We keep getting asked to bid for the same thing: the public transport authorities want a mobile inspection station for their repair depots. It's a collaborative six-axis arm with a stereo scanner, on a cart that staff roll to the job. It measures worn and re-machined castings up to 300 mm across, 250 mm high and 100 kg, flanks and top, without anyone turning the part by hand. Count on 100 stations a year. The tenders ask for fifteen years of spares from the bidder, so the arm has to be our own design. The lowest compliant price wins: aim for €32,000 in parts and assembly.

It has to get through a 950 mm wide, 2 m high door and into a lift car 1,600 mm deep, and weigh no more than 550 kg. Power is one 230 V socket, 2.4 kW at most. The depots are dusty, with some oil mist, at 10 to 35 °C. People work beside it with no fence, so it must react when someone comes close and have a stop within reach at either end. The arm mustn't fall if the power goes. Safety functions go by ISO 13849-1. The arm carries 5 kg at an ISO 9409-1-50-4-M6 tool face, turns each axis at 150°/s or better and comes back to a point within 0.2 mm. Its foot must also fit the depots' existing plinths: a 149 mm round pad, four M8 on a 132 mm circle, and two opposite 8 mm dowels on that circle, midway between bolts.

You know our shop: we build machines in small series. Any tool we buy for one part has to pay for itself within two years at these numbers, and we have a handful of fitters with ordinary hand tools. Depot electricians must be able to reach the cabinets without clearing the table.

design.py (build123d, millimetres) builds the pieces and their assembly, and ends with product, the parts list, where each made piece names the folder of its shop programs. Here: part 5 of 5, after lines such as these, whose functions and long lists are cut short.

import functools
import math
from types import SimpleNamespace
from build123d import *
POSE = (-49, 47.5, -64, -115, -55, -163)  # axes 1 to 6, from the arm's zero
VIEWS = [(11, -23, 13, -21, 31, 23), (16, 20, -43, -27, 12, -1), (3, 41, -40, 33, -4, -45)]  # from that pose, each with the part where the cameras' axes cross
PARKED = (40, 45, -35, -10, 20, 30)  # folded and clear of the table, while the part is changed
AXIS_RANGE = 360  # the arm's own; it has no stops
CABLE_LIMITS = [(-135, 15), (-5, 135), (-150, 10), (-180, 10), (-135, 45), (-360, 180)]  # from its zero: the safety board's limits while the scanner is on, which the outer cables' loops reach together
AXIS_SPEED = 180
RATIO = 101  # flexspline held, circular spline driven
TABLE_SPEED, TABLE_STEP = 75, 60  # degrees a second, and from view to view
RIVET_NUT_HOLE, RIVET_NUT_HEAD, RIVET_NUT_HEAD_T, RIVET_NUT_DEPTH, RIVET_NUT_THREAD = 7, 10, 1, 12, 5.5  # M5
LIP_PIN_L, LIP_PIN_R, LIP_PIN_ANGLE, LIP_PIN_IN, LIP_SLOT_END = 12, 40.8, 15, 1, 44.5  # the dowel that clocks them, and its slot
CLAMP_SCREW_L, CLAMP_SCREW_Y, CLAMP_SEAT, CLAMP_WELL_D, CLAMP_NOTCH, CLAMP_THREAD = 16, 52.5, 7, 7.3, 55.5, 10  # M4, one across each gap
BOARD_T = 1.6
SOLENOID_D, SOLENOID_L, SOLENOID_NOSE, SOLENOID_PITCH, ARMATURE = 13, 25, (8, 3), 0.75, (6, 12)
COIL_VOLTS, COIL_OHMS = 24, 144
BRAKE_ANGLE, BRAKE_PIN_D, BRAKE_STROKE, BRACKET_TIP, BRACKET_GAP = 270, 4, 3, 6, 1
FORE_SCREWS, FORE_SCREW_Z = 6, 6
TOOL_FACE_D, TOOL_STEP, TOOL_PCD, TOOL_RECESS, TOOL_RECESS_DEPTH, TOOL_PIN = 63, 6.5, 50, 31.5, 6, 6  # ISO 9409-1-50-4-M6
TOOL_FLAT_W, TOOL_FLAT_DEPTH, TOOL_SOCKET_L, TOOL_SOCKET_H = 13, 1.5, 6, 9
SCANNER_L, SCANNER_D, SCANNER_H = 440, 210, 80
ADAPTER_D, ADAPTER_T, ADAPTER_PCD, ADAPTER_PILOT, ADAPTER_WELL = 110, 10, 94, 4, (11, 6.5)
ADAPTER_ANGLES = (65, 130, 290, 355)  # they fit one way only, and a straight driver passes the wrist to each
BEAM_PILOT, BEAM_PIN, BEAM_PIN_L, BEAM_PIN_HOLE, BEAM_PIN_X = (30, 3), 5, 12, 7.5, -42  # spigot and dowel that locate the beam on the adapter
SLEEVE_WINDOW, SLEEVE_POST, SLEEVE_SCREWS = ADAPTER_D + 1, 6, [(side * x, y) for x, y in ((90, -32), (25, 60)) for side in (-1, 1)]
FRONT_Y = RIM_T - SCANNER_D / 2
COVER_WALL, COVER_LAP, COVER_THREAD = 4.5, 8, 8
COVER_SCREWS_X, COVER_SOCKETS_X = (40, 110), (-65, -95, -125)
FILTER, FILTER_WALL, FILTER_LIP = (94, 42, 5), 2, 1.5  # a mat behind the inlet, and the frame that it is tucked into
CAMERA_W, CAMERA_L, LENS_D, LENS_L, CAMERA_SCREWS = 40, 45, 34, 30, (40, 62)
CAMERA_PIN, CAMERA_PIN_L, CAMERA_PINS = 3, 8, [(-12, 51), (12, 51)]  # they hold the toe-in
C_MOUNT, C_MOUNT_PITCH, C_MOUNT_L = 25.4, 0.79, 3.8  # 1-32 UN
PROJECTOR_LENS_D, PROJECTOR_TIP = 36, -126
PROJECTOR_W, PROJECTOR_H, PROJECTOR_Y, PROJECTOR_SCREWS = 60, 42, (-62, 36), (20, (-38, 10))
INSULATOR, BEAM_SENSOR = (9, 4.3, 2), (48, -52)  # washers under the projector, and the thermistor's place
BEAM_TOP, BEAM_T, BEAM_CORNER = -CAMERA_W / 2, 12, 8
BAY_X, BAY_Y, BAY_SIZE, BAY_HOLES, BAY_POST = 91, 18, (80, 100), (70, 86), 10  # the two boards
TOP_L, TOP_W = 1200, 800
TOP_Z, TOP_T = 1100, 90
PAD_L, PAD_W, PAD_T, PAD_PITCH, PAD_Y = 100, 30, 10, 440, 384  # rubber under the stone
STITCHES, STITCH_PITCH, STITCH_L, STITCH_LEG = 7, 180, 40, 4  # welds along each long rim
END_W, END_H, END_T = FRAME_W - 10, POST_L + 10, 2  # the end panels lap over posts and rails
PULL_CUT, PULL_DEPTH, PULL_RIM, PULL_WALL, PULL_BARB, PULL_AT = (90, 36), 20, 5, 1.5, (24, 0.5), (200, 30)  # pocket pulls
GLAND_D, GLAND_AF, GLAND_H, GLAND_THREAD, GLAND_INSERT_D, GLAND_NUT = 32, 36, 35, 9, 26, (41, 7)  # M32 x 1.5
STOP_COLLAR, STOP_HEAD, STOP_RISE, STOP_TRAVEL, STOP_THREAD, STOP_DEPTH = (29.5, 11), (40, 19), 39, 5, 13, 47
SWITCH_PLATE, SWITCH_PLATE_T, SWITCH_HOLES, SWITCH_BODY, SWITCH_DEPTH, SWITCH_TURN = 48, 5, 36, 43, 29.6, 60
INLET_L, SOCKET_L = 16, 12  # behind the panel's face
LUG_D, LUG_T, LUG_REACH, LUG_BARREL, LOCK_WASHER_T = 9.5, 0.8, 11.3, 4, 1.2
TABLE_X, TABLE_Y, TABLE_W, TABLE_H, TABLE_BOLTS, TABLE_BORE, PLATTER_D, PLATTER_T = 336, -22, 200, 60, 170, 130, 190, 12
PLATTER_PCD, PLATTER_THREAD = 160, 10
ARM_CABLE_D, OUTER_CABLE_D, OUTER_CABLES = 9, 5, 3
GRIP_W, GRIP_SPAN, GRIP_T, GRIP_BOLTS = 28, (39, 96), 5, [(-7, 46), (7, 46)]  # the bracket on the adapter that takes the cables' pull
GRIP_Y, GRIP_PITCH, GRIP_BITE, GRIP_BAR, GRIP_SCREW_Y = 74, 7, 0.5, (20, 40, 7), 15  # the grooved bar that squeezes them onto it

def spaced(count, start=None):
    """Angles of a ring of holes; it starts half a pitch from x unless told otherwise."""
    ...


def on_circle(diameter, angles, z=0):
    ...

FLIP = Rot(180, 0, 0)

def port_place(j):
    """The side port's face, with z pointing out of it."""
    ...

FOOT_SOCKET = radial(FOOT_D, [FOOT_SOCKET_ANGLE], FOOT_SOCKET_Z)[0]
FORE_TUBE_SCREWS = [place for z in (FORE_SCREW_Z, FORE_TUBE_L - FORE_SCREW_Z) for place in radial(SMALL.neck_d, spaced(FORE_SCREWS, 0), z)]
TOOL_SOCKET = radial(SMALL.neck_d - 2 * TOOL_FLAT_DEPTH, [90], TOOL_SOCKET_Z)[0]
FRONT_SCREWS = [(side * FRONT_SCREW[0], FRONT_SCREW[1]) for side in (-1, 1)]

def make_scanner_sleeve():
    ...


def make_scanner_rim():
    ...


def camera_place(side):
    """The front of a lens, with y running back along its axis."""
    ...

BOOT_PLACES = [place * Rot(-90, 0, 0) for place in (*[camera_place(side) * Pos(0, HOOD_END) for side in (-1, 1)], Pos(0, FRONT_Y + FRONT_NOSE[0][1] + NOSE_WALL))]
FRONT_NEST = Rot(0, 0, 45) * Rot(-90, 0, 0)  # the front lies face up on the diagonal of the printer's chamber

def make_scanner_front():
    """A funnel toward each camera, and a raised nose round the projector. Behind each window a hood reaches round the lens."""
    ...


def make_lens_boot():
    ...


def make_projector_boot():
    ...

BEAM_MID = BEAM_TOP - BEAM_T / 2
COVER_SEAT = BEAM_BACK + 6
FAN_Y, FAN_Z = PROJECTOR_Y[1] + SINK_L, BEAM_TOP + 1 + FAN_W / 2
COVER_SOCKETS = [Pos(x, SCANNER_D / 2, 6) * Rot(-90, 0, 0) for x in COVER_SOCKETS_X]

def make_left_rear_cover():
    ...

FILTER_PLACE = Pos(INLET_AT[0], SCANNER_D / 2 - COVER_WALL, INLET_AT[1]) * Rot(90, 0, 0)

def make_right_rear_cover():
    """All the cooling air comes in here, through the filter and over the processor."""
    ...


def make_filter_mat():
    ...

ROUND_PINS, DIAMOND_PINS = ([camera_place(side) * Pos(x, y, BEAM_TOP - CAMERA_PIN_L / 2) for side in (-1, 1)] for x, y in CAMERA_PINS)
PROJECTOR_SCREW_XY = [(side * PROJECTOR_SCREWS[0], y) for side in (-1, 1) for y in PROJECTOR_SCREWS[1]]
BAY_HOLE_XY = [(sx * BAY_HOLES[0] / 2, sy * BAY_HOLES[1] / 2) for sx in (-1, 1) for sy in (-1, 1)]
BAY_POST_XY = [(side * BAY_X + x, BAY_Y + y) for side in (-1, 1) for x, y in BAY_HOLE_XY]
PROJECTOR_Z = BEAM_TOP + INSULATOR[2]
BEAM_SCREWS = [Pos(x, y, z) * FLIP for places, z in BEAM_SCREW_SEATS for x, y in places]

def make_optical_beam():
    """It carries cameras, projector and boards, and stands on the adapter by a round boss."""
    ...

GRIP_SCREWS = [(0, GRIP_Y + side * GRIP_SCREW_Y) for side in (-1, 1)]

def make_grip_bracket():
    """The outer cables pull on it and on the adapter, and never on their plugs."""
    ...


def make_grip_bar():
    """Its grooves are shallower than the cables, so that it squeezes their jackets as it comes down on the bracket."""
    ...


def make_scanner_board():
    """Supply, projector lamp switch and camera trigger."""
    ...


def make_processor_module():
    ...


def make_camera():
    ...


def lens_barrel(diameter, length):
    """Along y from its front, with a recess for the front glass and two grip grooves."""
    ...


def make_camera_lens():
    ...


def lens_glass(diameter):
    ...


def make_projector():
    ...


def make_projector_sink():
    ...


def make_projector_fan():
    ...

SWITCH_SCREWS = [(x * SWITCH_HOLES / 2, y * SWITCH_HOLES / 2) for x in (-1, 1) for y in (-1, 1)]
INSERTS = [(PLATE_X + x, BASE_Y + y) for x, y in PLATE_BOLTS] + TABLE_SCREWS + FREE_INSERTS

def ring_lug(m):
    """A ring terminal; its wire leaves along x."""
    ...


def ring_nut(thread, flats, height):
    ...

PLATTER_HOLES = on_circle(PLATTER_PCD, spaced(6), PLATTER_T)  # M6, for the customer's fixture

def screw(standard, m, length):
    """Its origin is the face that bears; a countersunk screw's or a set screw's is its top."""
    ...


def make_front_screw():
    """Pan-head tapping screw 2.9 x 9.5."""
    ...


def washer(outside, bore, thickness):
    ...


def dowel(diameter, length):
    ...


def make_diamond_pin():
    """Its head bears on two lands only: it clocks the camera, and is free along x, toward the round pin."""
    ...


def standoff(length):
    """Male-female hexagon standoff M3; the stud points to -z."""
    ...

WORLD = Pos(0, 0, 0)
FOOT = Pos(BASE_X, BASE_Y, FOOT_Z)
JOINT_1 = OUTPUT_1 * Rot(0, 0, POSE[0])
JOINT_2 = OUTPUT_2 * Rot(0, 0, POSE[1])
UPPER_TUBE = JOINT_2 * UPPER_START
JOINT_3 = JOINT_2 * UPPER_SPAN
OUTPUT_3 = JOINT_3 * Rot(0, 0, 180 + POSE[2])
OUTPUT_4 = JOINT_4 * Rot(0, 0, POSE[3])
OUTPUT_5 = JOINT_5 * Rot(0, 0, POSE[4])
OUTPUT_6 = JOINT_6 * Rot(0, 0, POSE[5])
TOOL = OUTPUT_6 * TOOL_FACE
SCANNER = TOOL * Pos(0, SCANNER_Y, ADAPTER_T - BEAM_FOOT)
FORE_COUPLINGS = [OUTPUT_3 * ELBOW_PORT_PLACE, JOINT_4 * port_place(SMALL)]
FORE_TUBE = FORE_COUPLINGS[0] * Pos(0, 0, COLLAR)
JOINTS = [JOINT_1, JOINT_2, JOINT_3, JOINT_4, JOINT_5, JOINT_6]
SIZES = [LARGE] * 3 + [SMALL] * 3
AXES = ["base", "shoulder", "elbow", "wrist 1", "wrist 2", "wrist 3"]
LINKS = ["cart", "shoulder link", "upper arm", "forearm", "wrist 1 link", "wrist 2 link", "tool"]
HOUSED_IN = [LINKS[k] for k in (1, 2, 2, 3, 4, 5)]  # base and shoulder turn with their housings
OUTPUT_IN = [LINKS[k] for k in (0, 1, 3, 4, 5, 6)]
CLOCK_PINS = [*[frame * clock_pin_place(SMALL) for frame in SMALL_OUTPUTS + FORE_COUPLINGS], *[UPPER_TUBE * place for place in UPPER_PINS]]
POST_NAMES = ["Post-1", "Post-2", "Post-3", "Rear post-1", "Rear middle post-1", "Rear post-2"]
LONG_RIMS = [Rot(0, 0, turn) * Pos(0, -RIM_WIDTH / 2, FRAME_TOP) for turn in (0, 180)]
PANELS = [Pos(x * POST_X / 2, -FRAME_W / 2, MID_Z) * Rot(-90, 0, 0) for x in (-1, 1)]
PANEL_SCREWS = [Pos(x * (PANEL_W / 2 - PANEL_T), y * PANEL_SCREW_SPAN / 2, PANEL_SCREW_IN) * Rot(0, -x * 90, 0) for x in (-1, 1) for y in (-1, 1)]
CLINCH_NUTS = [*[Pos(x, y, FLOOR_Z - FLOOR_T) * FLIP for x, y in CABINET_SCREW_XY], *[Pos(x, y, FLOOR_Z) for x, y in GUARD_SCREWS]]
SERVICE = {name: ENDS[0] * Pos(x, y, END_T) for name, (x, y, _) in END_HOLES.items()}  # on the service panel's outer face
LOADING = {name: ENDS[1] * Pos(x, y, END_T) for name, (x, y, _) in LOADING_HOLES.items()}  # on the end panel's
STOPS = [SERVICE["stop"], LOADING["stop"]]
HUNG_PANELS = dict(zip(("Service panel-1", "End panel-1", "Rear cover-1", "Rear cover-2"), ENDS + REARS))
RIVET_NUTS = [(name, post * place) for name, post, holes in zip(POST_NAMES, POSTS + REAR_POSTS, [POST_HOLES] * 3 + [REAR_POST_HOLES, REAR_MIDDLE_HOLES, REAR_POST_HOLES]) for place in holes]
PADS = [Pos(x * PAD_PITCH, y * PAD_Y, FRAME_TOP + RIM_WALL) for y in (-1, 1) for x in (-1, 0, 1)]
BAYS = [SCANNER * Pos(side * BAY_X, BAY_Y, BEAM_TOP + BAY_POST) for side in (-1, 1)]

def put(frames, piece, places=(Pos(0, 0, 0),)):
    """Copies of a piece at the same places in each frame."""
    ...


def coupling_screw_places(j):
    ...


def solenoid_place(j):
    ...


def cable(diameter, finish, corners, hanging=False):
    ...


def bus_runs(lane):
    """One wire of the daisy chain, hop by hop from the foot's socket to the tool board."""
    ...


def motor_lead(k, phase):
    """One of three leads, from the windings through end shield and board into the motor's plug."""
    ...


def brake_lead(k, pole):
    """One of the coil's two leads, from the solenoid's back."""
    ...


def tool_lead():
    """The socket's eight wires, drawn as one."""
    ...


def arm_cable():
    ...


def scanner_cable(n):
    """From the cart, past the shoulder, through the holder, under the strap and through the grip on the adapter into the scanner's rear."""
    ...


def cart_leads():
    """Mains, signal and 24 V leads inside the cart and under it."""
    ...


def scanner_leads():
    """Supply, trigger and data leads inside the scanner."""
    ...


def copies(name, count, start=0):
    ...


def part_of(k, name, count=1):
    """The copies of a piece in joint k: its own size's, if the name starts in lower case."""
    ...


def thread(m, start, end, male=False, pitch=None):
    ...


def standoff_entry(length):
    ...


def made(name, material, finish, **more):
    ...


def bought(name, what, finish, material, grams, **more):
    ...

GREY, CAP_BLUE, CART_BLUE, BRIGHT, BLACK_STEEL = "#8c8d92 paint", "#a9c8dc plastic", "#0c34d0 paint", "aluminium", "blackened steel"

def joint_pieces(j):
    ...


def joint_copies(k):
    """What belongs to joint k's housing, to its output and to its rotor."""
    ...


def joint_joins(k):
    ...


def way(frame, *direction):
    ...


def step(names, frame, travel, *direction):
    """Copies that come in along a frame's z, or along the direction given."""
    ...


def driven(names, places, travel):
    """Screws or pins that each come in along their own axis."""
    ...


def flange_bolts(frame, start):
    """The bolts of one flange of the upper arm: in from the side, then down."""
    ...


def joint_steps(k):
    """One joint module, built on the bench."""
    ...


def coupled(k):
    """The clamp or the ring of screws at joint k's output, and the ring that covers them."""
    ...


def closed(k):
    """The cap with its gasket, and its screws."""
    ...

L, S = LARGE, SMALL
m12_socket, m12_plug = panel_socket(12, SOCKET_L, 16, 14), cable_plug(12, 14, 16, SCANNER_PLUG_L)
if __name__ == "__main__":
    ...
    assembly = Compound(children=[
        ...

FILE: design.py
        TOOL * Pos(0, TOOL_PCD / 2, -5) * dowel(TOOL_PIN, 12),  # Tool pin-1
        TOOL * Pos(BEAM_PIN_X, 0, ADAPTER_T - BEAM_PIN_L / 2) * dowel(BEAM_PIN, BEAM_PIN_L),  # Beam pin-1
        *put([TOOL], screw("ISO4762", 6, 12), on_circle(TOOL_PCD, spaced(4), ADAPTER_T - ADAPTER_WELL[1])),  # Tool screw
        *put([TOOL], screw("ISO4762", 5, 20), [place * FLIP for place in on_circle(ADAPTER_PCD, ADAPTER_ANGLES)]),  # Adapter screw
        TOOL * Pos(0, 0, -GRIP_T) * make_grip_bracket(),  # Grip bracket-1
        *put([TOOL], screw("ISO4762", 4, 12), [Pos(x, y, -GRIP_T) * FLIP for x, y in GRIP_BOLTS]),  # Grip bracket screw
        TOOL * Pos(0, GRIP_Y, -GRIP_T) * FLIP * make_grip_bar(),  # Grip bar-1
        *put([TOOL], screw("ISO4762", 3, 12), [Pos(x, y, -GRIP_T - GRIP_BAR[2]) * FLIP for x, y in GRIP_SCREWS]),  # Grip bar screw
        SCANNER * make_scanner_sleeve(),  # Scanner sleeve-1
        *put([SCANNER], standoff(SLEEVE_POST), [Pos(x, y, BEAM_TOP - BEAM_T) * FLIP for x, y in SLEEVE_SCREWS]),  # Sleeve post
        *put([SCANNER], screw("ISO7380", 3, 6), [Pos(x, y, -SCANNER_H / 2) * FLIP for x, y in SLEEVE_SCREWS]),  # Sleeve screw
        SCANNER * Pos(0, FRONT_Y) * Rot(90, 0, 0) * make_scanner_rim(),  # Scanner rim-1
        SCANNER * FRONT_NEST.inverse() * make_scanner_front(),  # Scanner front-1
        *put([SCANNER], make_lens_boot(), BOOT_PLACES[:2]),  # Lens boot
        SCANNER * BOOT_PLACES[2] * make_projector_boot(),  # Projector boot-1
        *put([SCANNER], make_front_screw(), [Pos(x, y, -SCANNER_H / 2) * FLIP for x, y in FRONT_SCREWS]),  # Front screw
        SCANNER * make_left_rear_cover(),  # Left rear cover-1
        SCANNER * make_right_rear_cover(),  # Right rear cover-1
        SCANNER * FILTER_PLACE * make_filter_mat(),  # Filter mat-1
        *put([SCANNER], screw("ISO4762", 3, 12), [Pos(side * x, COVER_SEAT, BEAM_MID) * Rot(-90, 0, 0) for side in (-1, 1) for x in COVER_SCREWS_X]),  # Cover screw
        SCANNER * COVER_SOCKETS[0] * m12_socket,  # Scanner supply socket-1
        SCANNER * COVER_SOCKETS[1] * m12_socket,  # Scanner network socket-1
        SCANNER * COVER_SOCKETS[2] * m12_socket,  # Scanner trigger socket-1
        *put([SCANNER], ring_nut(12, 16, 3), [place * Pos(0, 0, -COVER_WALL - 3) for place in COVER_SOCKETS]),  # Scanner socket nut
        SCANNER * COVER_SOCKETS[0] * m12_plug,  # Scanner supply plug-1
        SCANNER * COVER_SOCKETS[1] * m12_plug,  # Scanner network plug-1
        SCANNER * COVER_SOCKETS[2] * m12_plug,  # Scanner trigger plug-1
        SCANNER * make_optical_beam(),  # Optical beam-1
        *put([SCANNER], dowel(CAMERA_PIN, CAMERA_PIN_L), ROUND_PINS),  # Camera pin
        *put([SCANNER], make_diamond_pin(), DIAMOND_PINS),  # Camera diamond pin
        *put([SCANNER], washer(*INSULATOR), [Pos(x, y, BEAM_TOP) for x, y in PROJECTOR_SCREW_XY]),  # Projector insulator
        SCANNER * Pos(*BEAM_SENSOR, BEAM_TOP) * Rot(0, 0, 90) * ring_lug(3),  # Beam sensor-1
        SCANNER * Pos(*BEAM_SENSOR, BEAM_TOP + LUG_T) * screw("ISO7380", 3, 6),  # Sensor screw-1
        *put([SCANNER], make_camera(), [camera_place(side) for side in (-1, 1)]),  # Camera
        *put([SCANNER], make_camera_lens(), [camera_place(side) for side in (-1, 1)]),  # Camera lens
        *put([SCANNER], lens_glass(LENS_D), [camera_place(side) for side in (-1, 1)]),  # Camera glass
        SCANNER * make_projector(),  # Projector-1
        SCANNER * Pos(0, PROJECTOR_TIP) * lens_barrel(PROJECTOR_LENS_D, PROJECTOR_Y[0] - PROJECTOR_TIP),  # Projector lens-1
        SCANNER * Pos(0, PROJECTOR_TIP) * lens_glass(PROJECTOR_LENS_D),  # Projector glass-1
        SCANNER * make_projector_sink(),  # Projector heat sink-1
        SCANNER * Pos(0, FAN_Y, FAN_Z) * Rot(-90, 0, 0) * make_projector_fan(),  # Projector fan-1

        *put([SCANNER], screw("ISO4762", 4, 12), BEAM_SCREWS),  # Beam screw
        *put([SCANNER], standoff(BAY_POST), [Pos(x, y, BEAM_TOP) for x, y in BAY_POST_XY]),  # Bay post
        BAYS[0] * make_scanner_board(),  # Scanner board-1
        BAYS[1] * make_processor_module(),  # Processor module-1
        *put(BAYS, screw("ISO7380", 3, 6), [Pos(x, y, BOARD_T) for x, y in BAY_HOLE_XY]),  # Bay screw
    ])

    CASTOR = "levelling castor, wheel 62, retracting foot, 250 kg"
    GRANITE = f"granite surface plate {TOP_L} x {TOP_W} x {TOP_T} with M8 inserts"
    STAGE = f"motorised rotary stage {TABLE_W} x {TABLE_W} with crossed roller bearing, worm 60 to 1, stepper motor 24 V 2 A, 200 kg, tilting load 200 N m"
    CAMERA, LENS = "industrial camera 5 MP, C-mount, 12 V 4 W", "C-mount lens 16 mm"
    PROJECTOR = "blue LED micromirror projector with lens, heat sink and a 40 x 20 fan, 24 V 45 W"
    SOLENOID = (f"spring-applied locking solenoid {SOLENOID_D} x {SOLENOID_L} with release knob, nose M8 x {SOLENOID_PITCH}, hardened pin {BRAKE_PIN_D}, stroke {BRAKE_STROKE}, "
                f"{COIL_VOLTS} V {COIL_VOLTS ** 2 / COIL_OHMS:g} W, spring 0.4 N, pull 0.9 N at twice the voltage")
    TOOL_PLUG = "round socket M8 with leads and cap, 8 ways, 30 V 1.5 A"
    BRAKE_PLUG = "keyed header and plug, 2.0 pitch, 2 ways, 2 A"
    STOP = "latching mushroom stop button for a 22.3 hole, head 40, two break contacts, 24 V"
    SWITCH = "rotary main switch, two poles, 250 V 16 A, front 48 x 48"
    GLAND = "split cable gland M32 x 1.5 with a four-hole insert, nylon"
    NETWORK = "round network socket M12, 8 ways, 30 V 0.5 A"
    INLET = "locking mains inlet M20, 250 V 20 A"
    ARM_PLUG = "round power and bus connector, angled, 4 ways, 60 V 16 A"
    SCANNER_PLUGS = {"supply": "round power connector M12, L-coded, 4 ways, 63 V 12 A", "network": "round network connector M12, X-coded, 8 ways, 30 V 0.5 A",
                     "trigger": "round connector M12, A-coded, 8 ways, 30 V 2 A"}  # no plug fits another's socket
    TIE = "black nylon cable tie, 4.8 wide, cut flush"
    START = "lit push button for a 22.3 hole, two make contacts, 24 V"
    RESET = "lit push button for a 22.3 hole, blue, two make contacts, 24 V"
    down, sideways = (0, 0, -1), lambda names, x, y, travel: step(names, WORLD, travel, x, y, 0)
    above = lambda names, travel: step(names, WORLD, travel)
    housed, outputs, spinning = zip(*[joint_copies(k) for k in range(6)])
    scanner_parts = [*[f"{name}-1" for name in ("Scanner adapter", "Tool pin", "Beam pin", "Scanner sleeve", "Scanner rim", "Scanner front", "Left rear cover", "Right rear cover", "Optical beam", "Projector",
                                                "Projector lens", "Projector glass", "Projector heat sink", "Projector fan", "Scanner board", "Processor module", "Beam sensor", "Sensor screw", "Filter mat",
                                                "Grip bracket", "Grip bar")],
                     *[f"Scanner {line} {part}-1" for line in SCANNER_PLUGS for part in ("socket", "plug")],
                     *[c for name, count in (("Tool screw", 4), ("Adapter screw", 4), ("Front screw", 2), ("Cover screw", 4), ("Scanner socket nut", OUTER_CABLES), ("Sleeve post", 4), ("Sleeve screw", 4),
                                             ("Grip bracket screw", 2), ("Grip bar screw", 2), ("Lens boot", 2), ("Projector boot", 1), ("Camera", 2), ("Camera lens", 2), ("Camera glass", 2), ("Camera pin", 2), ("Camera diamond pin", 2), ("Projector insulator", 4), ("Beam screw", 8), ("Bay post", 8), ("Bay screw", 8))
                       for c in copies(name, count)]]
    structure = {
        "shoulder link": ["Upper cable tie-1"],
        "upper arm": ["Upper arm tube-1", "Cable holder-1", *copies("Holder screw", 2), *copies("Flange bolt", 2 * L.flange_screws), *copies("Clocking pin", 2, 5)],
        "forearm": ["Elbow-1", "Forearm tube-1", "Strap-1", *copies("Forearm coupling", 2), *copies("Forearm ring", 2), *copies("Clocking pin", 2, 3),
                    *copies("Forearm coupling screw", 2 * S.coupling_screws), *copies("Forearm tube screw", 2 * FORE_SCREWS)],
        "tool": ["Tool flange-1", "Tool socket-1", "Tool socket cap-1", "Tool board-1", *copies("Tool board spacer", 2), *copies("Tool board screw", 2), *scanner_parts],
    }
    welds = [*[(f"{rail}-{k + 1}", f"Side rail-{first + end}") for rail, first in (("Bottom rail", 1), ("Top rail", 3)) for k in range(2) for end in range(2)],
             *[(f"Cross rail-{level}", f"{rail}-{k}") for level, rail in ((1, "Bottom rail"), (2, "Top rail")) for k in (1, 2)],
             *[(POST_NAMES[3 * row + column - 1], rail) for row in range(2) for column, rails in ((1, ("Side rail-1", "Side rail-3")), (2, (f"Bottom rail-{row + 1}", f"Top rail-{row + 1}")), (3, ("Side rail-2", "Side rail-4"))) for rail in rails],
             ("Long rim-1", "Top rail-1"), ("Long rim-2", "Top rail-2"), ("Short rim-1", "Side rail-4"), ("Short rim-2", "Side rail-3"), ("Handle-1", "Side rail-3"),
             ("Floor-1", "Bottom rail-1"), ("Floor-1", "Bottom rail-2"), *[(f"Castor plate-{k + 1}", rail) for k in range(4) for rail in (f"Side rail-{k // 2 + 1}", f"Bottom rail-{k % 2 + 1}")]]
    ends_of = lambda k: [FORE_COUPLINGS[k] * place for place in coupling_screw_places(S)]
    buttons = {"stop button": ("Stop button", 1, STOPS[0]), "table stop button": ("Stop button", 2, STOPS[1]), "start button": ("Start button", 1, LOADING["start"]),
               "reset button": ("Reset button", 1, LOADING["reset"])}
    boots = [*copies("Lens boot", 2), "Projector boot-1"]
    camera_pins = [*copies("Camera pin", 2), *copies("Camera diamond pin", 2)]
    pulls_of = lambda k: copies("Pocket pull", 2, 2 * k)

    product = {
        "name": "Mobile inspection station: six-axis collaborative arm with a stereo blue-light scanner",
        "yearly": 100,
        "pieces": {
            **{key: entry for name in ("Side rail", "Top rail", "Cross rail", "Post", "Rear post", "Rear middle post", "Long rim", "Short rim", "Handle", "Floor", "Castor plate")
               for key, entry in made(name, "mild steel S235", CART_BLUE).items()},
            "Bottom rail": {"folder": "top_rail", "material": "mild steel S235", "finish": CART_BLUE},
            **made("Panel", "steel DC01", CART_BLUE), **made("Service panel", "steel DC01", CART_BLUE), **made("End panel", "steel DC01", CART_BLUE), **made("Rear cover", "steel DC01", CART_BLUE),
            **bought("Stitch weld", f"MIG filler wire G3Si1, laid as a fillet of leg {STITCH_LEG}, {STITCH_L} long", CART_BLUE, "mild steel", 4),
            **bought("Pocket pull", f"snap-in pocket pull for a {PULL_CUT[0]} x {PULL_CUT[1]} cut-out in {END_T} mm sheet", "black plastic", "ABS", 13),
            **bought("Castor body", CASTOR, "ivory paint", "aluminium", 650), **bought("Castor wheel", CASTOR, "black plastic", "PA6", 110), **bought("Castor foot", CASTOR, "black rubber", "steel", 190),
            **bought("Rail plug", "tube end plug 50 x 50 for a 3 mm wall, ribbed", "black plastic", "LDPE", 17),
            **bought("Rivet nut", "blind rivet nut M5, flat head, sheet 0.5-3, steel", "zinc steel", "zinc steel", 2, threads=[thread(5, (0, 0, RIVET_NUT_THREAD - RIVET_NUT_DEPTH), (0, 0, -RIVET_NUT_DEPTH))]),
            **bought("Stone pad", f"anti-vibration rubber pad {PAD_L} x {PAD_W} x {PAD_T}, 70 Shore A", "black rubber", "rubber NBR", 38),
            **bought("Floor grommet", "rubber grommet 25 x 18", "black rubber", "rubber", 3),
            **bought("Cable gland", GLAND, "black plastic", "PA6", 27, threads=[thread(GLAND_D, (0, 0, 0), (0, 0, -GLAND_THREAD), male=True, pitch=1.5)]),
            **bought("Cable gland insert", GLAND, "black rubber", "rubber", 8), **bought("Cable gland nut", GLAND, "black plastic", "PA6", 5.5, threads=[thread(GLAND_D, (0, 0, 0), (0, 0, GLAND_NUT[1]), pitch=1.5)]),
            **bought("Stop button body", STOP, "yellow plastic", "PA6", 14, threads=[thread(22, (0, 0, 0), (0, 0, -STOP_THREAD), male=True, pitch=1.5)]),
            **bought("Stop button head", STOP, "red plastic", "PA6", 14), **bought("Stop button contacts", STOP, "grey plastic", "PA6", 28),
            **bought("Stop button nut", STOP, "black plastic", "PA6", 4, threads=[thread(22, (0, 0, 0), (0, 0, 6), pitch=1.5)]),
            **{key: entry for name, what, colour in (("Start", START, "white plastic"), ("Reset", RESET, "blue plastic")) for key, entry in {
                **bought(f"{name} button body", what, "black plastic", "PA6", 14, threads=[thread(22, (0, 0, 0), (0, 0, -STOP_THREAD), male=True, pitch=1.5)]),
                **bought(f"{name} button head", what, colour, "PA6", 2), **bought(f"{name} button contacts", what, "grey plastic", "PA6", 28),
                **bought(f"{name} button nut", what, "black plastic", "PA6", 4, threads=[thread(22, (0, 0, 0), (0, 0, 6), pitch=1.5)])}.items()},
            **bought("Main switch plate", SWITCH, "grey plastic", "ABS", 9), **bought("Main switch knob", SWITCH, "black plastic", "PA6", 8),
            **bought("Main switch body", SWITCH, "black plastic", "PA6", 54, threads=[thread(4, (x, y, -END_T), (x, y, -END_T - 12)) for x, y in SWITCH_SCREWS]),
            **bought("Network socket", NETWORK, "nickel", "brass", 14, threads=[thread(12, (0, 0, 0), (0, 0, -SOCKET_L), male=True, pitch=1)]),
            **bought("Network socket nut", NETWORK, "nickel", "brass", 3, threads=[thread(12, (0, 0, 0), (0, 0, 3), pitch=1)]),
            **bought("Mains inlet", INLET, "blue plastic", "PA6 V0", 25, threads=[thread(20, (0, 0, 0), (0, 0, -INLET_L), male=True, pitch=1.5)]),
            **bought("Mains inlet nut", INLET, "black plastic", "PA6 V0", 3, threads=[thread(20, (0, 0, 0), (0, 0, 5), pitch=1.5)]),
            **bought("Control box", "robot control box 230 V, 48 V 600 W supply with braking resistor, safety board, two-channel contactors", "light grey paint", "steel", 15000),
            **bought("Computer", "industrial computer 230 V 250 W with network switch", "black paint", "steel", 8000),
            **bought("Mains panel", "mains panel 230 V 16 A: fuses, earth bar, 24 V 240 W supply, stepper driver", "light grey paint", "steel", 7000),
            **bought("Earth lug", "crimp ring terminal M5, bare, 1.5-2.5 mm2", "tin", "copper, tinned", 0.8),
            **bought("Earth washer", "spring lock washer M5, DIN 127 B, 5.1 x 9.2 x 1.2", "zinc steel", "zinc steel", 0.4),
            **bought("Cable tie", TIE, "black plastic", "pa66", 1.5), **bought("Upper cable tie", TIE, "black plastic", "pa66", 1),
            **bought("Area scanner", "safety laser area scanner 24 V 4 W", "yellow plastic", "aluminium", 600),
            **bought("Long light strip", "LED status strip 1100, 24 V 10 W", "white plastic", "silicone", 80), **bought("Short light strip", "LED status strip 700, 24 V 7 W", "white plastic", "silicone", 50),
            **bought("Granite top", GRANITE, "#34322f paint", "granite", 252000),
            **bought("Insert", GRANITE, "stainless steel", "stainless steel", 40, threads=[thread(8, (0, 0, 0), (0, 0, -20))]),
            **bought("Table base", STAGE, "black paint", "aluminium", 7500), **bought("Table socket", STAGE, "steel", "steel", 15),
            **bought("Table platter", STAGE, "black paint", "aluminium", 2100, threads=[thread(6, place.position, place.position - (0, 0, PLATTER_THREAD)) for place in PLATTER_HOLES]),
            **bought("Workpiece", "the customer's casting", "#d5d3e2 paint", "aluminium", 1100, prop=True),
            **made("Pedestal plate", "aluminium 6061-T6", BRIGHT), **made("Pedestal", "aluminium 6061-T6", BRIGHT), **made("Foot", "aluminium 6061-T6", BRIGHT),
            **bought("Foot socket", ARM_PLUG, "nickel", "brass", 12, threads=[thread(10, (0, 0, 0), (0, 0, -10), male=True)]), **bought("Foot plug", ARM_PLUG, "nickel", "brass", 18),
            **joint_pieces(L), **joint_pieces(S), **made("Heat bridge", "aluminium 6061-T6", BRIGHT),
            **made("Base housing", "aluminium A356", GREY), **made("Clamp half", "aluminium 7075-T6", BRIGHT),
            **bought("Brake solenoid", SOLENOID, "zinc steel", "steel", 19, threads=[thread(SOLENOID_NOSE[0], (0, 0, 0), (0, 0, -SOLENOID_NOSE[1]), male=True, pitch=SOLENOID_PITCH)]),
            **bought("Brake pin", SOLENOID, "bright steel", "hardened steel", 4.8),
            **bought("Brake socket", BRAKE_PLUG, "white plastic", "PA6", 0.2), **bought("Brake plug", BRAKE_PLUG, "white plastic", "PA6", 0.2),
            **made("Upper arm tube", "aluminium 6061-T6", "#e4e2e0 paint"), **made("Cable holder", "PA12", "#2b2b30 plastic"), **made("Elbow", "aluminium A356", GREY),
            **made("Forearm coupling", "aluminium 6061-T6", BRIGHT), **made("Forearm tube", "aluminium 6061-T6", BRIGHT), **made("Tool flange", "aluminium 6061-T6", BRIGHT),
            "Forearm ring": {"folder": "small_cover_ring", "material": "rubber EPDM", "finish": "black rubber"},
            "Foot ring": {"folder": "large_cover_ring", "material": "rubber EPDM", "finish": "#cfd0d2 rubber"},
            **bought("Strap", "hook-and-loop cable strap 14 wide", "black fabric", "fabric", 4),
            **bought("Tool socket", TOOL_PLUG, "nickel", "brass", 6, threads=[thread(8, (0, 0, 0), (0, 0, -TOOL_SOCKET_L), male=True, pitch=1)]), **bought("Tool socket cap", TOOL_PLUG, "nickel", "brass", 2),
            **made("Tool board", "FR4", "green"), **bought("Tool board spacer", "round spacer M3 x 3, bore 3.2, outside 6, nylon", "white plastic", "pa66", 0.05),
            **made("Scanner adapter", "aluminium 6061-T6", BRIGHT), **made("Scanner sleeve", "aluminium 5052-H32", "#2c2a2b paint"), **made("Scanner rim", "aluminium 5052-H32", BRIGHT),
            **made("Scanner front", "PA12", "#2a2830 paint"), **made("Left rear cover", "PA12", "#d4d2d0 paint"), **made("Right rear cover", "PA12", "#d4d2d0 paint"),
            **made("Lens boot", "foam", "black rubber"), **made("Projector boot", "foam", "black rubber"),
            **bought("Filter mat", "air filter mat G3, {} x {} x {}, polyester felt".format(*FILTER), "white fabric", "felt", 1),
            **made("Grip bracket", "aluminium 5052-H32", BRIGHT), **made("Grip bar", "PA12", "#2b2b30 plastic"),
            **made("Optical beam", "aluminium 6061-T6", BRIGHT), **made("Scanner board", "FR4", "green"),
            **bought("Camera", CAMERA, "black paint", "aluminium", 130, threads=[*[thread(4, (0, y, -CAMERA_W / 2), (0, y, 7 - CAMERA_W / 2)) for y in CAMERA_SCREWS],
                                                                               thread(C_MOUNT, (0, LENS_L, 0), (0, LENS_L + C_MOUNT_L + 2, 0), pitch=C_MOUNT_PITCH)]),
            **bought("Camera lens", LENS, "black paint", "aluminium", 80, threads=[thread(C_MOUNT, (0, LENS_L, 0), (0, LENS_L + C_MOUNT_L, 0), male=True, pitch=C_MOUNT_PITCH)]),
            **bought("Camera diamond pin", f"diamond locating pin {CAMERA_PIN} x {CAMERA_PIN_L}, shank m6, head f7, ground", "bright steel", "hardened steel", 0.4),
            **bought("Camera glass", LENS, "#101018 plastic", "glass", 5),
            **bought("Projector", PROJECTOR, "black paint", "aluminium", 750, threads=[thread(4, (x, y, PROJECTOR_Z), (x, y, PROJECTOR_Z + 7)) for x, y in PROJECTOR_SCREW_XY]),
            **bought("Projector lens", PROJECTOR, "steel", "aluminium", 190), **bought("Projector glass", PROJECTOR, "#4060ff plastic", "glass", 6),
            **bought("Projector heat sink", PROJECTOR, BRIGHT, "aluminium", 100), **bought("Projector fan", PROJECTOR, "black plastic", "PBT", 28),
            **bought("Processor module", "single-board computer with heat sink, Ethernet and two camera ports, 12 V 18 W", "green", "FR4", 160),
            **{key: entry for line, what in SCANNER_PLUGS.items() for key, entry in {
                **bought(f"Scanner {line} socket", what, "nickel", "brass", 14, threads=[thread(12, (0, 0, 0), (0, 0, -SOCKET_L), male=True, pitch=1)]),
                **bought(f"Scanner {line} plug", what, "black plastic", "PA6", 16)}.items()},
            **bought("Scanner socket nut", "panel nut M12 x 1, 16 across flats", "nickel", "brass", 3, threads=[thread(12, (0, 0, 0), (0, 0, 3), pitch=1)]),
            **bought("Projector insulator", "insulating washer 4.3 x 9 x 2, phenolic laminate", "#5a4632 plastic", "phenolic laminate", 0.14),
            **bought("Beam sensor", "thermistor 10k in an M3 ring lug, with two leads", "tin", "copper, tinned", 0.9),
            "Bay post": standoff_entry(BAY_POST), "Sleeve post": standoff_entry(SLEEVE_POST),
            **{name: {"bought": size} for name, size in {
                "Castor screw": "ISO4762 M8x14", "Panel screw": "ISO7380 M5x16", "End screw": "ISO7380 M5x16", "Rear screw": "ISO7380 M5x16", "Area scanner screw": "ISO7380 M5x12",
                "Panel shim": "ISO7089 M5", "Clinch nut": "CLINCH M5", "Main switch screw": "ISO7380 M4x14",
                "Cabinet screw": "ISO7380 M5x12", "Earth screw": "ISO7380 M5x12", "Floor nut": "ISO7040 M5", "Earth nut": "ISO7040 M5",
                "Table screw": "ISO4762 M8x25", "Pedestal screw": "ISO10642 M8x30", "Foot pin": "ISO2338 8x16", "Shield screw": "ISO4762 M3x12", "Bridge screw": "ISO4762 M3x30",
                "Clamp screw": f"ISO4762 M4x{CLAMP_SCREW_L}", "Lip pin": f"ISO2338 3x{LIP_PIN_L}", "Small coupling screw": f"ISO10642 M3x{S.coupling_screw_l}", "Encoder screw": "ISO4026 M2.5x4", "Tool board screw": "ISO7380 M3x10",
                "Clocking pin": "ISO2338 3x8", "Flange bolt": "ISO4017 M4x14", "Holder screw": "ISO7380 M3x10", "Forearm coupling screw": "ISO10642 M3x8", "Forearm tube screw": "ISO10642 M3x8",
                "Tool pin": "ISO2338 6x12", "Tool screw": "ISO4762 M6x12", "Adapter screw": "ISO4762 M5x20", "Front screw": "TAPPING 2.9x9.5", "Cover screw": "ISO4762 M3x12",
                "Grip bracket screw": "ISO4762 M4x12", "Grip bar screw": "ISO4762 M3x12", "Beam screw": "ISO4762 M4x12", "Bay screw": "ISO7380 M3x6", "Sleeve screw": "ISO7380 M3x6", "Sensor screw": "ISO7380 M3x6", "Beam pin": "ISO2338 5x12", "Camera pin": "ISO2338 3x8"}.items()},
            "Plate bolt": {"bought": "ISO4762 M8x30", "finish": BLACK_STEEL}, "Foot bolt": {"bought": "ISO4762 M8x25", "finish": BLACK_STEEL},
        },
        "bodies": {
            **{link: [*structure.get(link, []), *[c for k in range(6) for owner, names in ((HOUSED_IN[k], housed[k]), (OUTPUT_IN[k], outputs[k])) if owner == link for c in names]] for link in LINKS},
            **{f"{axis} rotor": spinning[k] for k, axis in enumerate(AXES)},
            **{f"{axis} brake star": part_of(k, "brake star") for k, axis in enumerate(AXES)},
            **{f"{axis} brake pin": part_of(k, "Brake pin") for k, axis in enumerate(AXES)},
            "platter": ["Table platter-1", "Workpiece-1"], **{name: [f"{part} head-{k}"] for name, (part, k, _) in buttons.items()}, "main switch": ["Main switch knob-1"],
        },
        # The screws of arm and scanner take medium thread locker, except those of caps and covers; dowels are set with retaining compound.
        "joins": [
            *[[a, b, "weld"] for a, b in welds],  # MIG fillets; rim and floor are stitch welded
            *[[bead, f"{tube}-{k // STITCHES + 1}", "weld"] for k, bead in enumerate(copies("Stitch weld", 2 * STITCHES)) for tube in ("Long rim", "Top rail")],
            *[[nut, "Floor-1", "press"] for nut in copies("Clinch nut", len(CLINCH_NUTS))], *[[pull, panel, "snap"] for k, panel in enumerate(HUNG_PANELS) for pull in pulls_of(k)],
            *[[f"Rail plug-{k + 1}", f"Side rail-{k // 2 + 1}", "press"] for k in range(8)],
            *[[f"{strip}-{k + 1}", rail, "glue"] for strip, rails in (("Long light strip", ("Bottom rail-1", "Bottom rail-2")), ("Short light strip", ("Side rail-2", "Side rail-1"))) for k, rail in enumerate(rails)],
            *[[f"Rivet nut-{k + 1}", tube, "crimp"] for k, (tube, _) in enumerate(RIVET_NUTS)],  # its neck folds into a collar behind the wall; drawn straight
            *[join for k, pad in enumerate(copies("Stone pad", len(PADS))) for join in ([pad, f"Long rim-{k // 3 + 1}", "glue"], ["Granite top-1", pad, "rests"])], ["Workpiece-1", "Table platter-1", "rests"],
            *[[pin, "Pedestal-1", "press"] for pin in copies("Foot pin", 2)], *[[pin, "Scanner adapter-1", "press"] for pin in ("Tool pin-1", "Beam pin-1")],
            *[[pin, "Optical beam-1", "press"] for pin in camera_pins], *[[ring, "Optical beam-1", "glue"] for ring in copies("Projector insulator", 4)],
            *[[f"Clocking pin-{k + 4}", f"Forearm coupling-{k + 1}", "press"] for k in range(2)],
            *[[pin, "Upper arm tube-1", "press"] for pin in copies("Clocking pin", 2, 5)],
            *[[half, lip, "clamp"] for k, link in enumerate(("Foot-1", "Base housing-1", "Elbow-1")) for half in part_of(k, "Clamp half", 2) for lip in (link, *part_of(k, "output flange"))],
            *[[coupling, "Forearm tube-1", "glue"] for coupling in copies("Forearm coupling", 2)], ["Forearm coupling-1", "Elbow-1", "glue"],
            *[[insert, "Granite top-1", "glue"] for insert in copies("Insert", len(INSERTS))],
            ["Scanner rim-1", "Scanner front-1", "glue"],  # elastic polyurethane on primer, in a line 1 mm thick: the nylon grows more than the aluminium
            ["Strap-1", "Forearm tube-1", "tie"], *[[f"Camera glass-{k}", f"Camera lens-{k}", "glue"] for k in (1, 2)],
            *[[name, "Scanner front-1", "glue"] for name in boots],
            *[join for k in range(6) for join in joint_joins(k)],
        ],
        "joints": [
            *[{"name": axis, "type": "hinge", "on": LINKS[k], "moves": LINKS[k + 1], "at": list(JOINTS[k].position), "axis": way(JOINTS[k]),
               "range": [-AXIS_RANGE - POSE[k], AXIS_RANGE - POSE[k]]} for k, axis in enumerate(AXES)],  # the bare arm's; with the scanner's cables on, its drives keep to their limits
            {"name": "table", "type": "hinge", "on": "cart", "moves": "platter", "at": [TABLE_X, TABLE_Y, TOP_Z + TABLE_H], "axis": [0, 0, 1]},
            *[{"name": f"{axis} rotor", "type": "hinge", "on": HOUSED_IN[k], "moves": f"{axis} rotor", "at": list((JOINTS[k] * Pos(0, 0, SIZES[k].rear_bearing_z)).position), "axis": way(JOINTS[k])} for k, axis in enumerate(AXES)],
            *[{"name": f"{axis} brake slip", "type": "hinge", "on": f"{axis} rotor", "moves": f"{axis} brake star", "at": list((JOINTS[k] * Pos(0, 0, SIZES[k].star_z)).position), "axis": way(JOINTS[k]),
               "holds_by": [part_of(k, "friction ring", 2)[0], *part_of(k, "brake star")]} for k, axis in enumerate(AXES)],
            *[{"name": f"{axis} brake", "type": "slide", "on": HOUSED_IN[k], "moves": f"{axis} brake pin", "at": list((JOINTS[k] * solenoid_place(SIZES[k])).position), "axis": way(JOINTS[k], *down),
               "range": [0, BRAKE_STROKE], "holds_by": [*part_of(k, "Brake solenoid"), *part_of(k, "Brake pin")]} for k, axis in enumerate(AXES)],  # the coil holds the pin in, the solenoid's own spring holds it out
            *[{"name": name, "type": "slide", "on": "cart", "moves": name, "at": list(place.position), "axis": way(place, *down),
               "range": [0, STOP_TRAVEL], "holds_by": [f"{part} body-{k}", f"{part} head-{k}"]} for name, (part, k, place) in buttons.items()],
            {"name": "main switch", "type": "hinge", "on": "cart", "moves": "main switch", "at": list(SERVICE["switch"].position), "axis": way(SERVICE["switch"], *down),
             "range": [-SWITCH_TURN, 0], "holds_by": ["Main switch body-1", "Main switch knob-1"]},
        ],
        "stops": [*[{"joint": f"{axis} brake", "at": at, "between": [*part_of(k, "Brake pin"), *part_of(k, "Brake solenoid")]} for k, axis in enumerate(AXES) for at in (0, BRAKE_STROKE)],
                  *[{"joint": name, "at": STOP_TRAVEL, "between": [f"{part} head-{k}", f"{part} body-{k}"]} for name, (part, k, _) in buttons.items()]],
        "couples": [{"follows": f"{axis} rotor", "drive": axis, "ratio": -RATIO if k < 2 else RATIO, "unit": True,
                     "between": [*part_of(k, "wave generator"), *part_of(k, "flexspline" if k < 2 else "circular spline")]} for k, axis in enumerate(AXES)],
        "drives": [*[{"joint": axis, "by": [*part_of(k, "stator"), *part_of(k, "rotor")], "rated": SIZES[k].rated, "peak": SIZES[k].peak, "speed": AXIS_SPEED, "brake": True,
                      "limits": [end - POSE[k] for end in CABLE_LIMITS[k]]} for k, axis in enumerate(AXES)],
                   {"joint": "table", "by": ["Table base-1", "Table platter-1"], "rated": 6, "peak": 10, "speed": TABLE_SPEED}],
        "tools": [{"on": "Tool flange-1", "at": list(TOOL.position), "payload_kg": 5}],  # the arm's rating: the scanner is this payload, and nothing is carried on top of it
        # Supply rails
        #   230 V, 10.6 A: mains inlet, through both poles of the main switch, to the mains panel (fuses, earth bar), and on by three-core leads to control box and computer.
        #   Earth: from the inlet's pin to the earth bar, and to studs on the frame and the service panel; from the bar to the end panel's stud. Studs and all panel screws lie on seats free of paint.
        #   48 V, 12.5 A: control box, through its two contactors, to the foot socket; then a red and a black wire from board to board through every joint.
        #     A 7 A fuse on each wrist board guards the 8 A plugs beyond it, and a 1 A fuse the tool board. The foot socket's contacts are clipped in once its wires are threaded.
        #   12 V, 0.6 A; 5 V and 3.3 V, 0.15 A: made from the 48 V on each joint board, for the gate drivers, for the encoders, and for controller and bus.
        #   24 V, 0.6 A: made on the tool board, and switched to the tool socket.
        #   24 V, 10 A: mains panel to the scanner (3.2 A, fused at 4 A, first outer cable), the table's stepper driver (2 A), area scanners and light strips.
        # Loads and inputs
        #   Each motor: the three-phase bridge on its joint's board, by its three leads to the motor socket (19 A peak in large joints, 6 A in small; the bridge draws less from the rail than it gives a slow motor).
        #   Each brake: a transistor on the same board, by the orange and the grey lead to the brake socket. It gives the 24 V coil the full 48 V (0.33 A) for 0.1 s, then pulses of 25 %;
        #     without power the spring throws the pin into the star.
        #   Encoders: an optical chip under the board reads the motor's disc, a nonius chip on top the output's ring; the white lead is the RS-485 bus, a twisted pair drawn as one
        #   Tool socket: four inputs and two outputs of the tool board, which ends the bus. Table motor: its driver in the mains panel, by its cable through the granite.
        #   Projector, fan, cameras and processor: the scanner board; the second outer cable is the Ethernet line to the computer, the third the control box's trigger.
        #   Beam sensor: the processor, which corrects the cameras' base for the beam's warmth.
        #   Computer: to the works' network by the socket in the service panel. Start button: a control input of the control box; it starts a run, and does nothing while a stop stands.
        #   Reset button: two channels into the safety board, read as it is let go (ISO 13849-1, 5.2.2). It clears a stop once the stop buttons are out and the fields free, and starts no motion.
        #   Area scanners: two channels each into the control box, which slows the arm on its motors and holds it there under power (stop category 2).
        #   Stop buttons: two channels each; the motors brake the arm into the control box's resistor, then it opens the 48 V and the table driver's supply (category 1).
        #   Joint limits: the safety board reads both encoders of each joint, and stops the arm at CABLE_LIMITS, in a run and when it is jogged or led by hand.
        #   If the supply fails, each bridge brakes its motor, whose own voltage keeps the board alive and the brake pin in until the rotor is slow.
        "cables": [
            *[cable(j.wire_d, finish, corners) for lane, finish in ((-1, "red plastic"), (0, "black plastic"), (1, "white plastic")) for j, corners in bus_runs(lane)],
            *[motor_lead(k, phase) for k in range(6) for phase in (-1, 0, 1)], *[brake_lead(k, pole) for k in range(6) for pole in (-1, 1)],
            tool_lead(), arm_cable(), *[scanner_cable(n) for n in range(OUTER_CABLES)], *cart_leads(), *scanner_leads(),
        ],
        "order": [
            {"group": "frame", "steps": [
                {"put": ["Cross rail-1"]}, sideways(["Bottom rail-1"], 0, -1, 60), sideways(["Bottom rail-2"], 0, 1, 60), sideways(["Side rail-1"], -1, 0, 60), sideways(["Side rail-2"], 1, 0, 60),
                step(copies("Castor plate", 4), WORLD, 30, *down), above(POST_NAMES, 60),
                {"group": "floor", "steps": [{"put": ["Floor-1"]}, *driven(copies("Clinch nut", len(CLINCH_NUTS)), CLINCH_NUTS, 10)]}, above(["@floor"], 900),
                {"group": "top frame", "steps": [{"put": ["Cross rail-2"]}, sideways(["Top rail-1"], 0, -1, 60), sideways(["Top rail-2"], 0, 1, 60), sideways(["Side rail-3"], -1, 0, 60),
                                                 sideways(["Side rail-4"], 1, 0, 60), above(copies("Long rim", 2), 60), above(copies("Short rim", 2), 60), sideways(["Handle-1"], -1, 0, 60),
                                                 *[step(copies("Stitch weld", STITCHES, k * STITCHES), rim, 20, 0, -0.8, 0.6) for k, rim in enumerate(LONG_RIMS)]]},
                above(["@top frame"], 80)]},
            {"put": ["@frame"]}, *driven(copies("Rivet nut", len(RIVET_NUTS)), [place for _, place in RIVET_NUTS], 20),
            *[step([f"Castor {part}-{k + 1}" for part in ("body", "wheel", "foot")], WORLD, 60, *down) for k in range(4)], step(copies("Castor screw", 16), WORLD, 110, *down),
            sideways(copies("Rail plug", 8)[::2], 0, -1, 40), sideways(copies("Rail plug", 8)[1::2], 0, 1, 40),
            sideways(copies("Panel", 2), 0, -1, 60), sideways(copies("Panel shim", 8), 0, 1, 60), *driven(copies("Panel screw", 8), [panel * place for panel in PANELS for place in PANEL_SCREWS], 20),
            step(copies("Floor grommet", 2), WORLD, 120, *down),
            *[{"put": [name], "path": [[0, 0, 10], out]} for name, out in (("Control box-1", [0, 400, 0]), ("Mains panel-1", [0, 400, 0]), ("Computer-1", [-600, 0, 0]))],
            above(copies("Cabinet screw", 6), 900), *[above([f"Earth {part}-1"], 900) for part in ("lug", "washer", "screw")], step(["Floor nut-1"], WORLD, 60, *down),
            step(copies("Area scanner", 2), WORLD, 110, *down), step(copies("Area scanner screw", 4), WORLD, 110, *down),
            sideways(["Long light strip-1"], 0, -1, 40), sideways(["Long light strip-2"], 0, 1, 40), sideways(["Short light strip-1"], 1, 0, 40), sideways(["Short light strip-2"], -1, 0, 160),
            {"group": "service end", "steps": [
                {"put": ["Service panel-1"]},
                *[sideways(names, -1, 0, 60) for names in (["Cable gland-1", "Cable gland insert-1"], ["Stop button body-1", "Stop button head-1"], ["Main switch plate-1", "Main switch knob-1"],
                                                           ["Mains inlet-1", "Network socket-1", "Earth screw-2", *pulls_of(0)])],
                sideways(["Cable gland nut-1", "Stop button nut-1", "Mains inlet nut-1", "Network socket nut-1", "Main switch body-1"], 1, 0, 60), sideways(copies("Main switch screw", 4), -1, 0, 60),
                *[sideways([name], 1, 0, 20) for name in ("Stop button contacts-1", "Earth lug-2", "Earth washer-2", "Earth nut-1")]]},
            {"group": "loading end", "steps": [
                {"put": ["End panel-1"]},
                *[sideways(names, 1, 0, 60) for names in (["Stop button body-2", "Stop button head-2"], ["Start button body-1", "Start button head-1"], ["Reset button body-1", "Reset button head-1"],
                                                          ["Earth screw-3", *pulls_of(1)])],
                *[sideways(names, -1, 0, 20) for names in (["Stop button nut-2", "Start button nut-1", "Reset button nut-1"], ["Stop button contacts-2", "Start button contacts-1", "Reset button contacts-1"],
                                                           ["Earth lug-3"], ["Earth washer-3"], ["Earth nut-2"])]]},
            sideways(["@service end"], -1, 0, 200), sideways(["@loading end"], 1, 0, 80), sideways(copies("End screw", 4), -1, 0, 160), sideways(copies("End screw", 4, 4), 1, 0, 40),
            *[sideways(names, 0, 1, 40) for names in (copies("Rear cover", 2), copies("Rear screw", 8), pulls_of(2) + pulls_of(3))],
            above(copies("Stone pad", len(PADS)), 60), above(["Granite top-1", *copies("Insert", len(INSERTS))], 80),
            {"group": "pedestal", "steps": [{"put": ["Pedestal plate-1"]}, above(["Pedestal-1"], 20), step(copies("Pedestal screw", 4), WORLD, 40, *down), above(copies("Foot pin", 2), 20)]},
            above(["@pedestal"], 20), above(copies("Plate bolt", 4), 220),
            above(["Foot-1"], 20), above(copies("Foot bolt", 4), 60), step(["Foot socket-1", "Foot plug-1"], FOOT * FOOT_SOCKET, 300),
            joint_steps(0), step(["@base joint"], JOINT_1, 30), *coupled(0),
            joint_steps(1), step(["@shoulder joint"], JOINT_2, 60), *coupled(1),
            {"group": "upper arm tube", "steps": [{"put": ["Upper arm tube-1"]}, *driven(copies("Clocking pin", 2, 5), CLOCK_PINS[5:], 20)]},
            step(["@upper arm tube"], UPPER_TUBE, 60), *flange_bolts(UPPER_TUBE, 0),
            joint_steps(2), step(["@elbow joint"], UPPER_TUBE, 60), *flange_bolts(JOINT_3 * port_place(L), L.flange_screws),
            {"group": "forearm tube", "steps": [
                {"put": ["Forearm tube-1"]}, *[step([f"Forearm coupling-{k + 1}"], FORE_COUPLINGS[k], 30, *down) for k in range(2)],
                *driven(copies("Clocking pin", 2, 3), CLOCK_PINS[3:], 20),
                *driven(copies("Forearm tube screw", 2 * FORE_SCREWS), [FORE_TUBE * place for place in FORE_TUBE_SCREWS], 20)]},
            step(["Elbow-1"], OUTPUT_3, 40, *down), *coupled(2),
            step(["@forearm tube"], FORE_TUBE, 40), *driven(copies("Forearm coupling screw", S.coupling_screws), ends_of(0), 12),
            joint_steps(3), step(["@wrist 1 joint"], FORE_TUBE, 40), *driven(copies("Forearm coupling screw", S.coupling_screws, S.coupling_screws), ends_of(1), 20),
            {"put": copies("Forearm ring", 2), "in_place": "opened"},
            joint_steps(4), step(["@wrist 2 joint"], OUTPUT_4, 40, *down), *coupled(3),
            joint_steps(5), step(["@wrist 3 joint"], OUTPUT_5, 40, *down), *coupled(4),
            {"group": "tool flange", "steps": [
                {"put": ["Tool flange-1"]}, *[step(names, OUTPUT_6, 30) for names in (copies("Tool board spacer", 2), ["Tool board-1"], copies("Tool board screw", 2))],
                step(["Tool socket-1", "Tool socket cap-1"], OUTPUT_6 * TOOL_SOCKET, 30)]},
            step(["@tool flange"], TOOL, 40), *coupled(5),
            *[one for k in range(6) for one in closed(k)],
            step(["Cable holder-1"], UPPER_TUBE, 40, 0, 1, 0), step(copies("Holder screw", 2), UPPER_TUBE, 60, 0, 1, 0), {"put": ["Strap-1"], "in_place": "wound"},
            {"group": "adapter", "steps": [{"put": ["Scanner adapter-1"]}, step(["Tool pin-1", "Beam pin-1"], TOOL, 20), step(["Grip bracket-1"], TOOL, 20, *down), step(copies("Grip bracket screw", 2), TOOL, 20, *down)]},
            step(["@adapter"], TOOL, 20), step(copies("Tool screw", 4), TOOL, 30),
            {"group": "scanner", "steps": [
                {"put": ["Optical beam-1"]}, step(copies("Sleeve post", 4), SCANNER, 20, *down), step([*camera_pins, *copies("Projector insulator", 4), "Beam sensor-1"], SCANNER, 20),
                step(["Sensor screw-1"], SCANNER, 20), step(copies("Camera", 2), SCANNER, 40),
                *[step([f"Camera lens-{k}", f"Camera glass-{k}"], SCANNER * camera_place(side), 30, 0, -1, 0) for k, side in ((1, -1), (2, 1))],
                step([f"{part}-1" for part in ("Projector", "Projector lens", "Projector glass", "Projector heat sink", "Projector fan")], SCANNER, 60), step(copies("Beam screw", 8), SCANNER, 30, *down),
                step(copies("Bay post", 8), SCANNER, 60), step(["Scanner board-1", "Processor module-1"], SCANNER, 60), step(copies("Bay screw", 8), SCANNER, 60),
                step(["Scanner sleeve-1"], SCANNER, 240, 0, -1, 0), step(copies("Sleeve screw", 4), SCANNER, 20, *down),
                {"group": "front", "steps": [{"put": ["Scanner front-1"]}, step(["Scanner rim-1"], SCANNER, 40, 0, -1, 0), *driven(boots, [SCANNER * place for place in BOOT_PLACES], 30)]},
                step(["@front"], SCANNER, 70, 0, -1, 0), step(copies("Front screw", 2), SCANNER, 20, *down),
                {"group": "left cover", "steps": [{"put": ["Left rear cover-1"]}, *[step([f"Scanner {line} socket-1", f"Scanner {line} plug-1"], SCANNER, 30, 0, 1, 0) for line in SCANNER_PLUGS],
                                                  step(copies("Scanner socket nut", OUTER_CABLES), SCANNER, 130, 0, -1, 0)]},
                {"group": "right cover", "steps": [{"put": ["Right rear cover-1"]}, step(["Filter mat-1"], SCANNER, 130, 0, -1, 0)]},
                step(["@left cover"], SCANNER, 130, 0, 1, 0), step(["@right cover"], SCANNER, 130, 0, 1, 0), step(copies("Cover screw", 4), SCANNER, 80, 0, 1, 0)]},

            step(["@scanner"], TOOL, 60), step(copies("Adapter screw", 4), TOOL, 24, *down), step(["Grip bar-1"], TOOL, 15, *down), step(copies("Grip bar screw", 2), TOOL, 20, *down),
            {"put": ["Cable tie-1", "Upper cable tie-1"], "in_place": "tied"},
            above(["Table base-1", "Table socket-1", "Table platter-1"], 30), above(copies("Table screw", 4), 90), above(["Workpiece-1"], 30),
        ],
        "show": [*[one for k, view in enumerate(VIEWS) for one in ({"move": {**dict(zip(AXES, view)), "table": TABLE_STEP * (k + 1)}, "seconds": 1.4}, {"light": True, "seconds": 0.3})],
                 {"move": dict(zip(AXES, PARKED)), "seconds": 1.2}, {"move": dict.fromkeys(AXES, 0), "seconds": 1}],
        "carries": [{"on": ["Granite top-1"], "newtons": 1000}],
        "spec": {"grams": 460000, "size": [1320, 860, 1750], "volts": 230, "watts": 2400, "mates": [["Tool flange-1", "PCD 50"], ["Foot-1", "PCD 132"]]},
    }
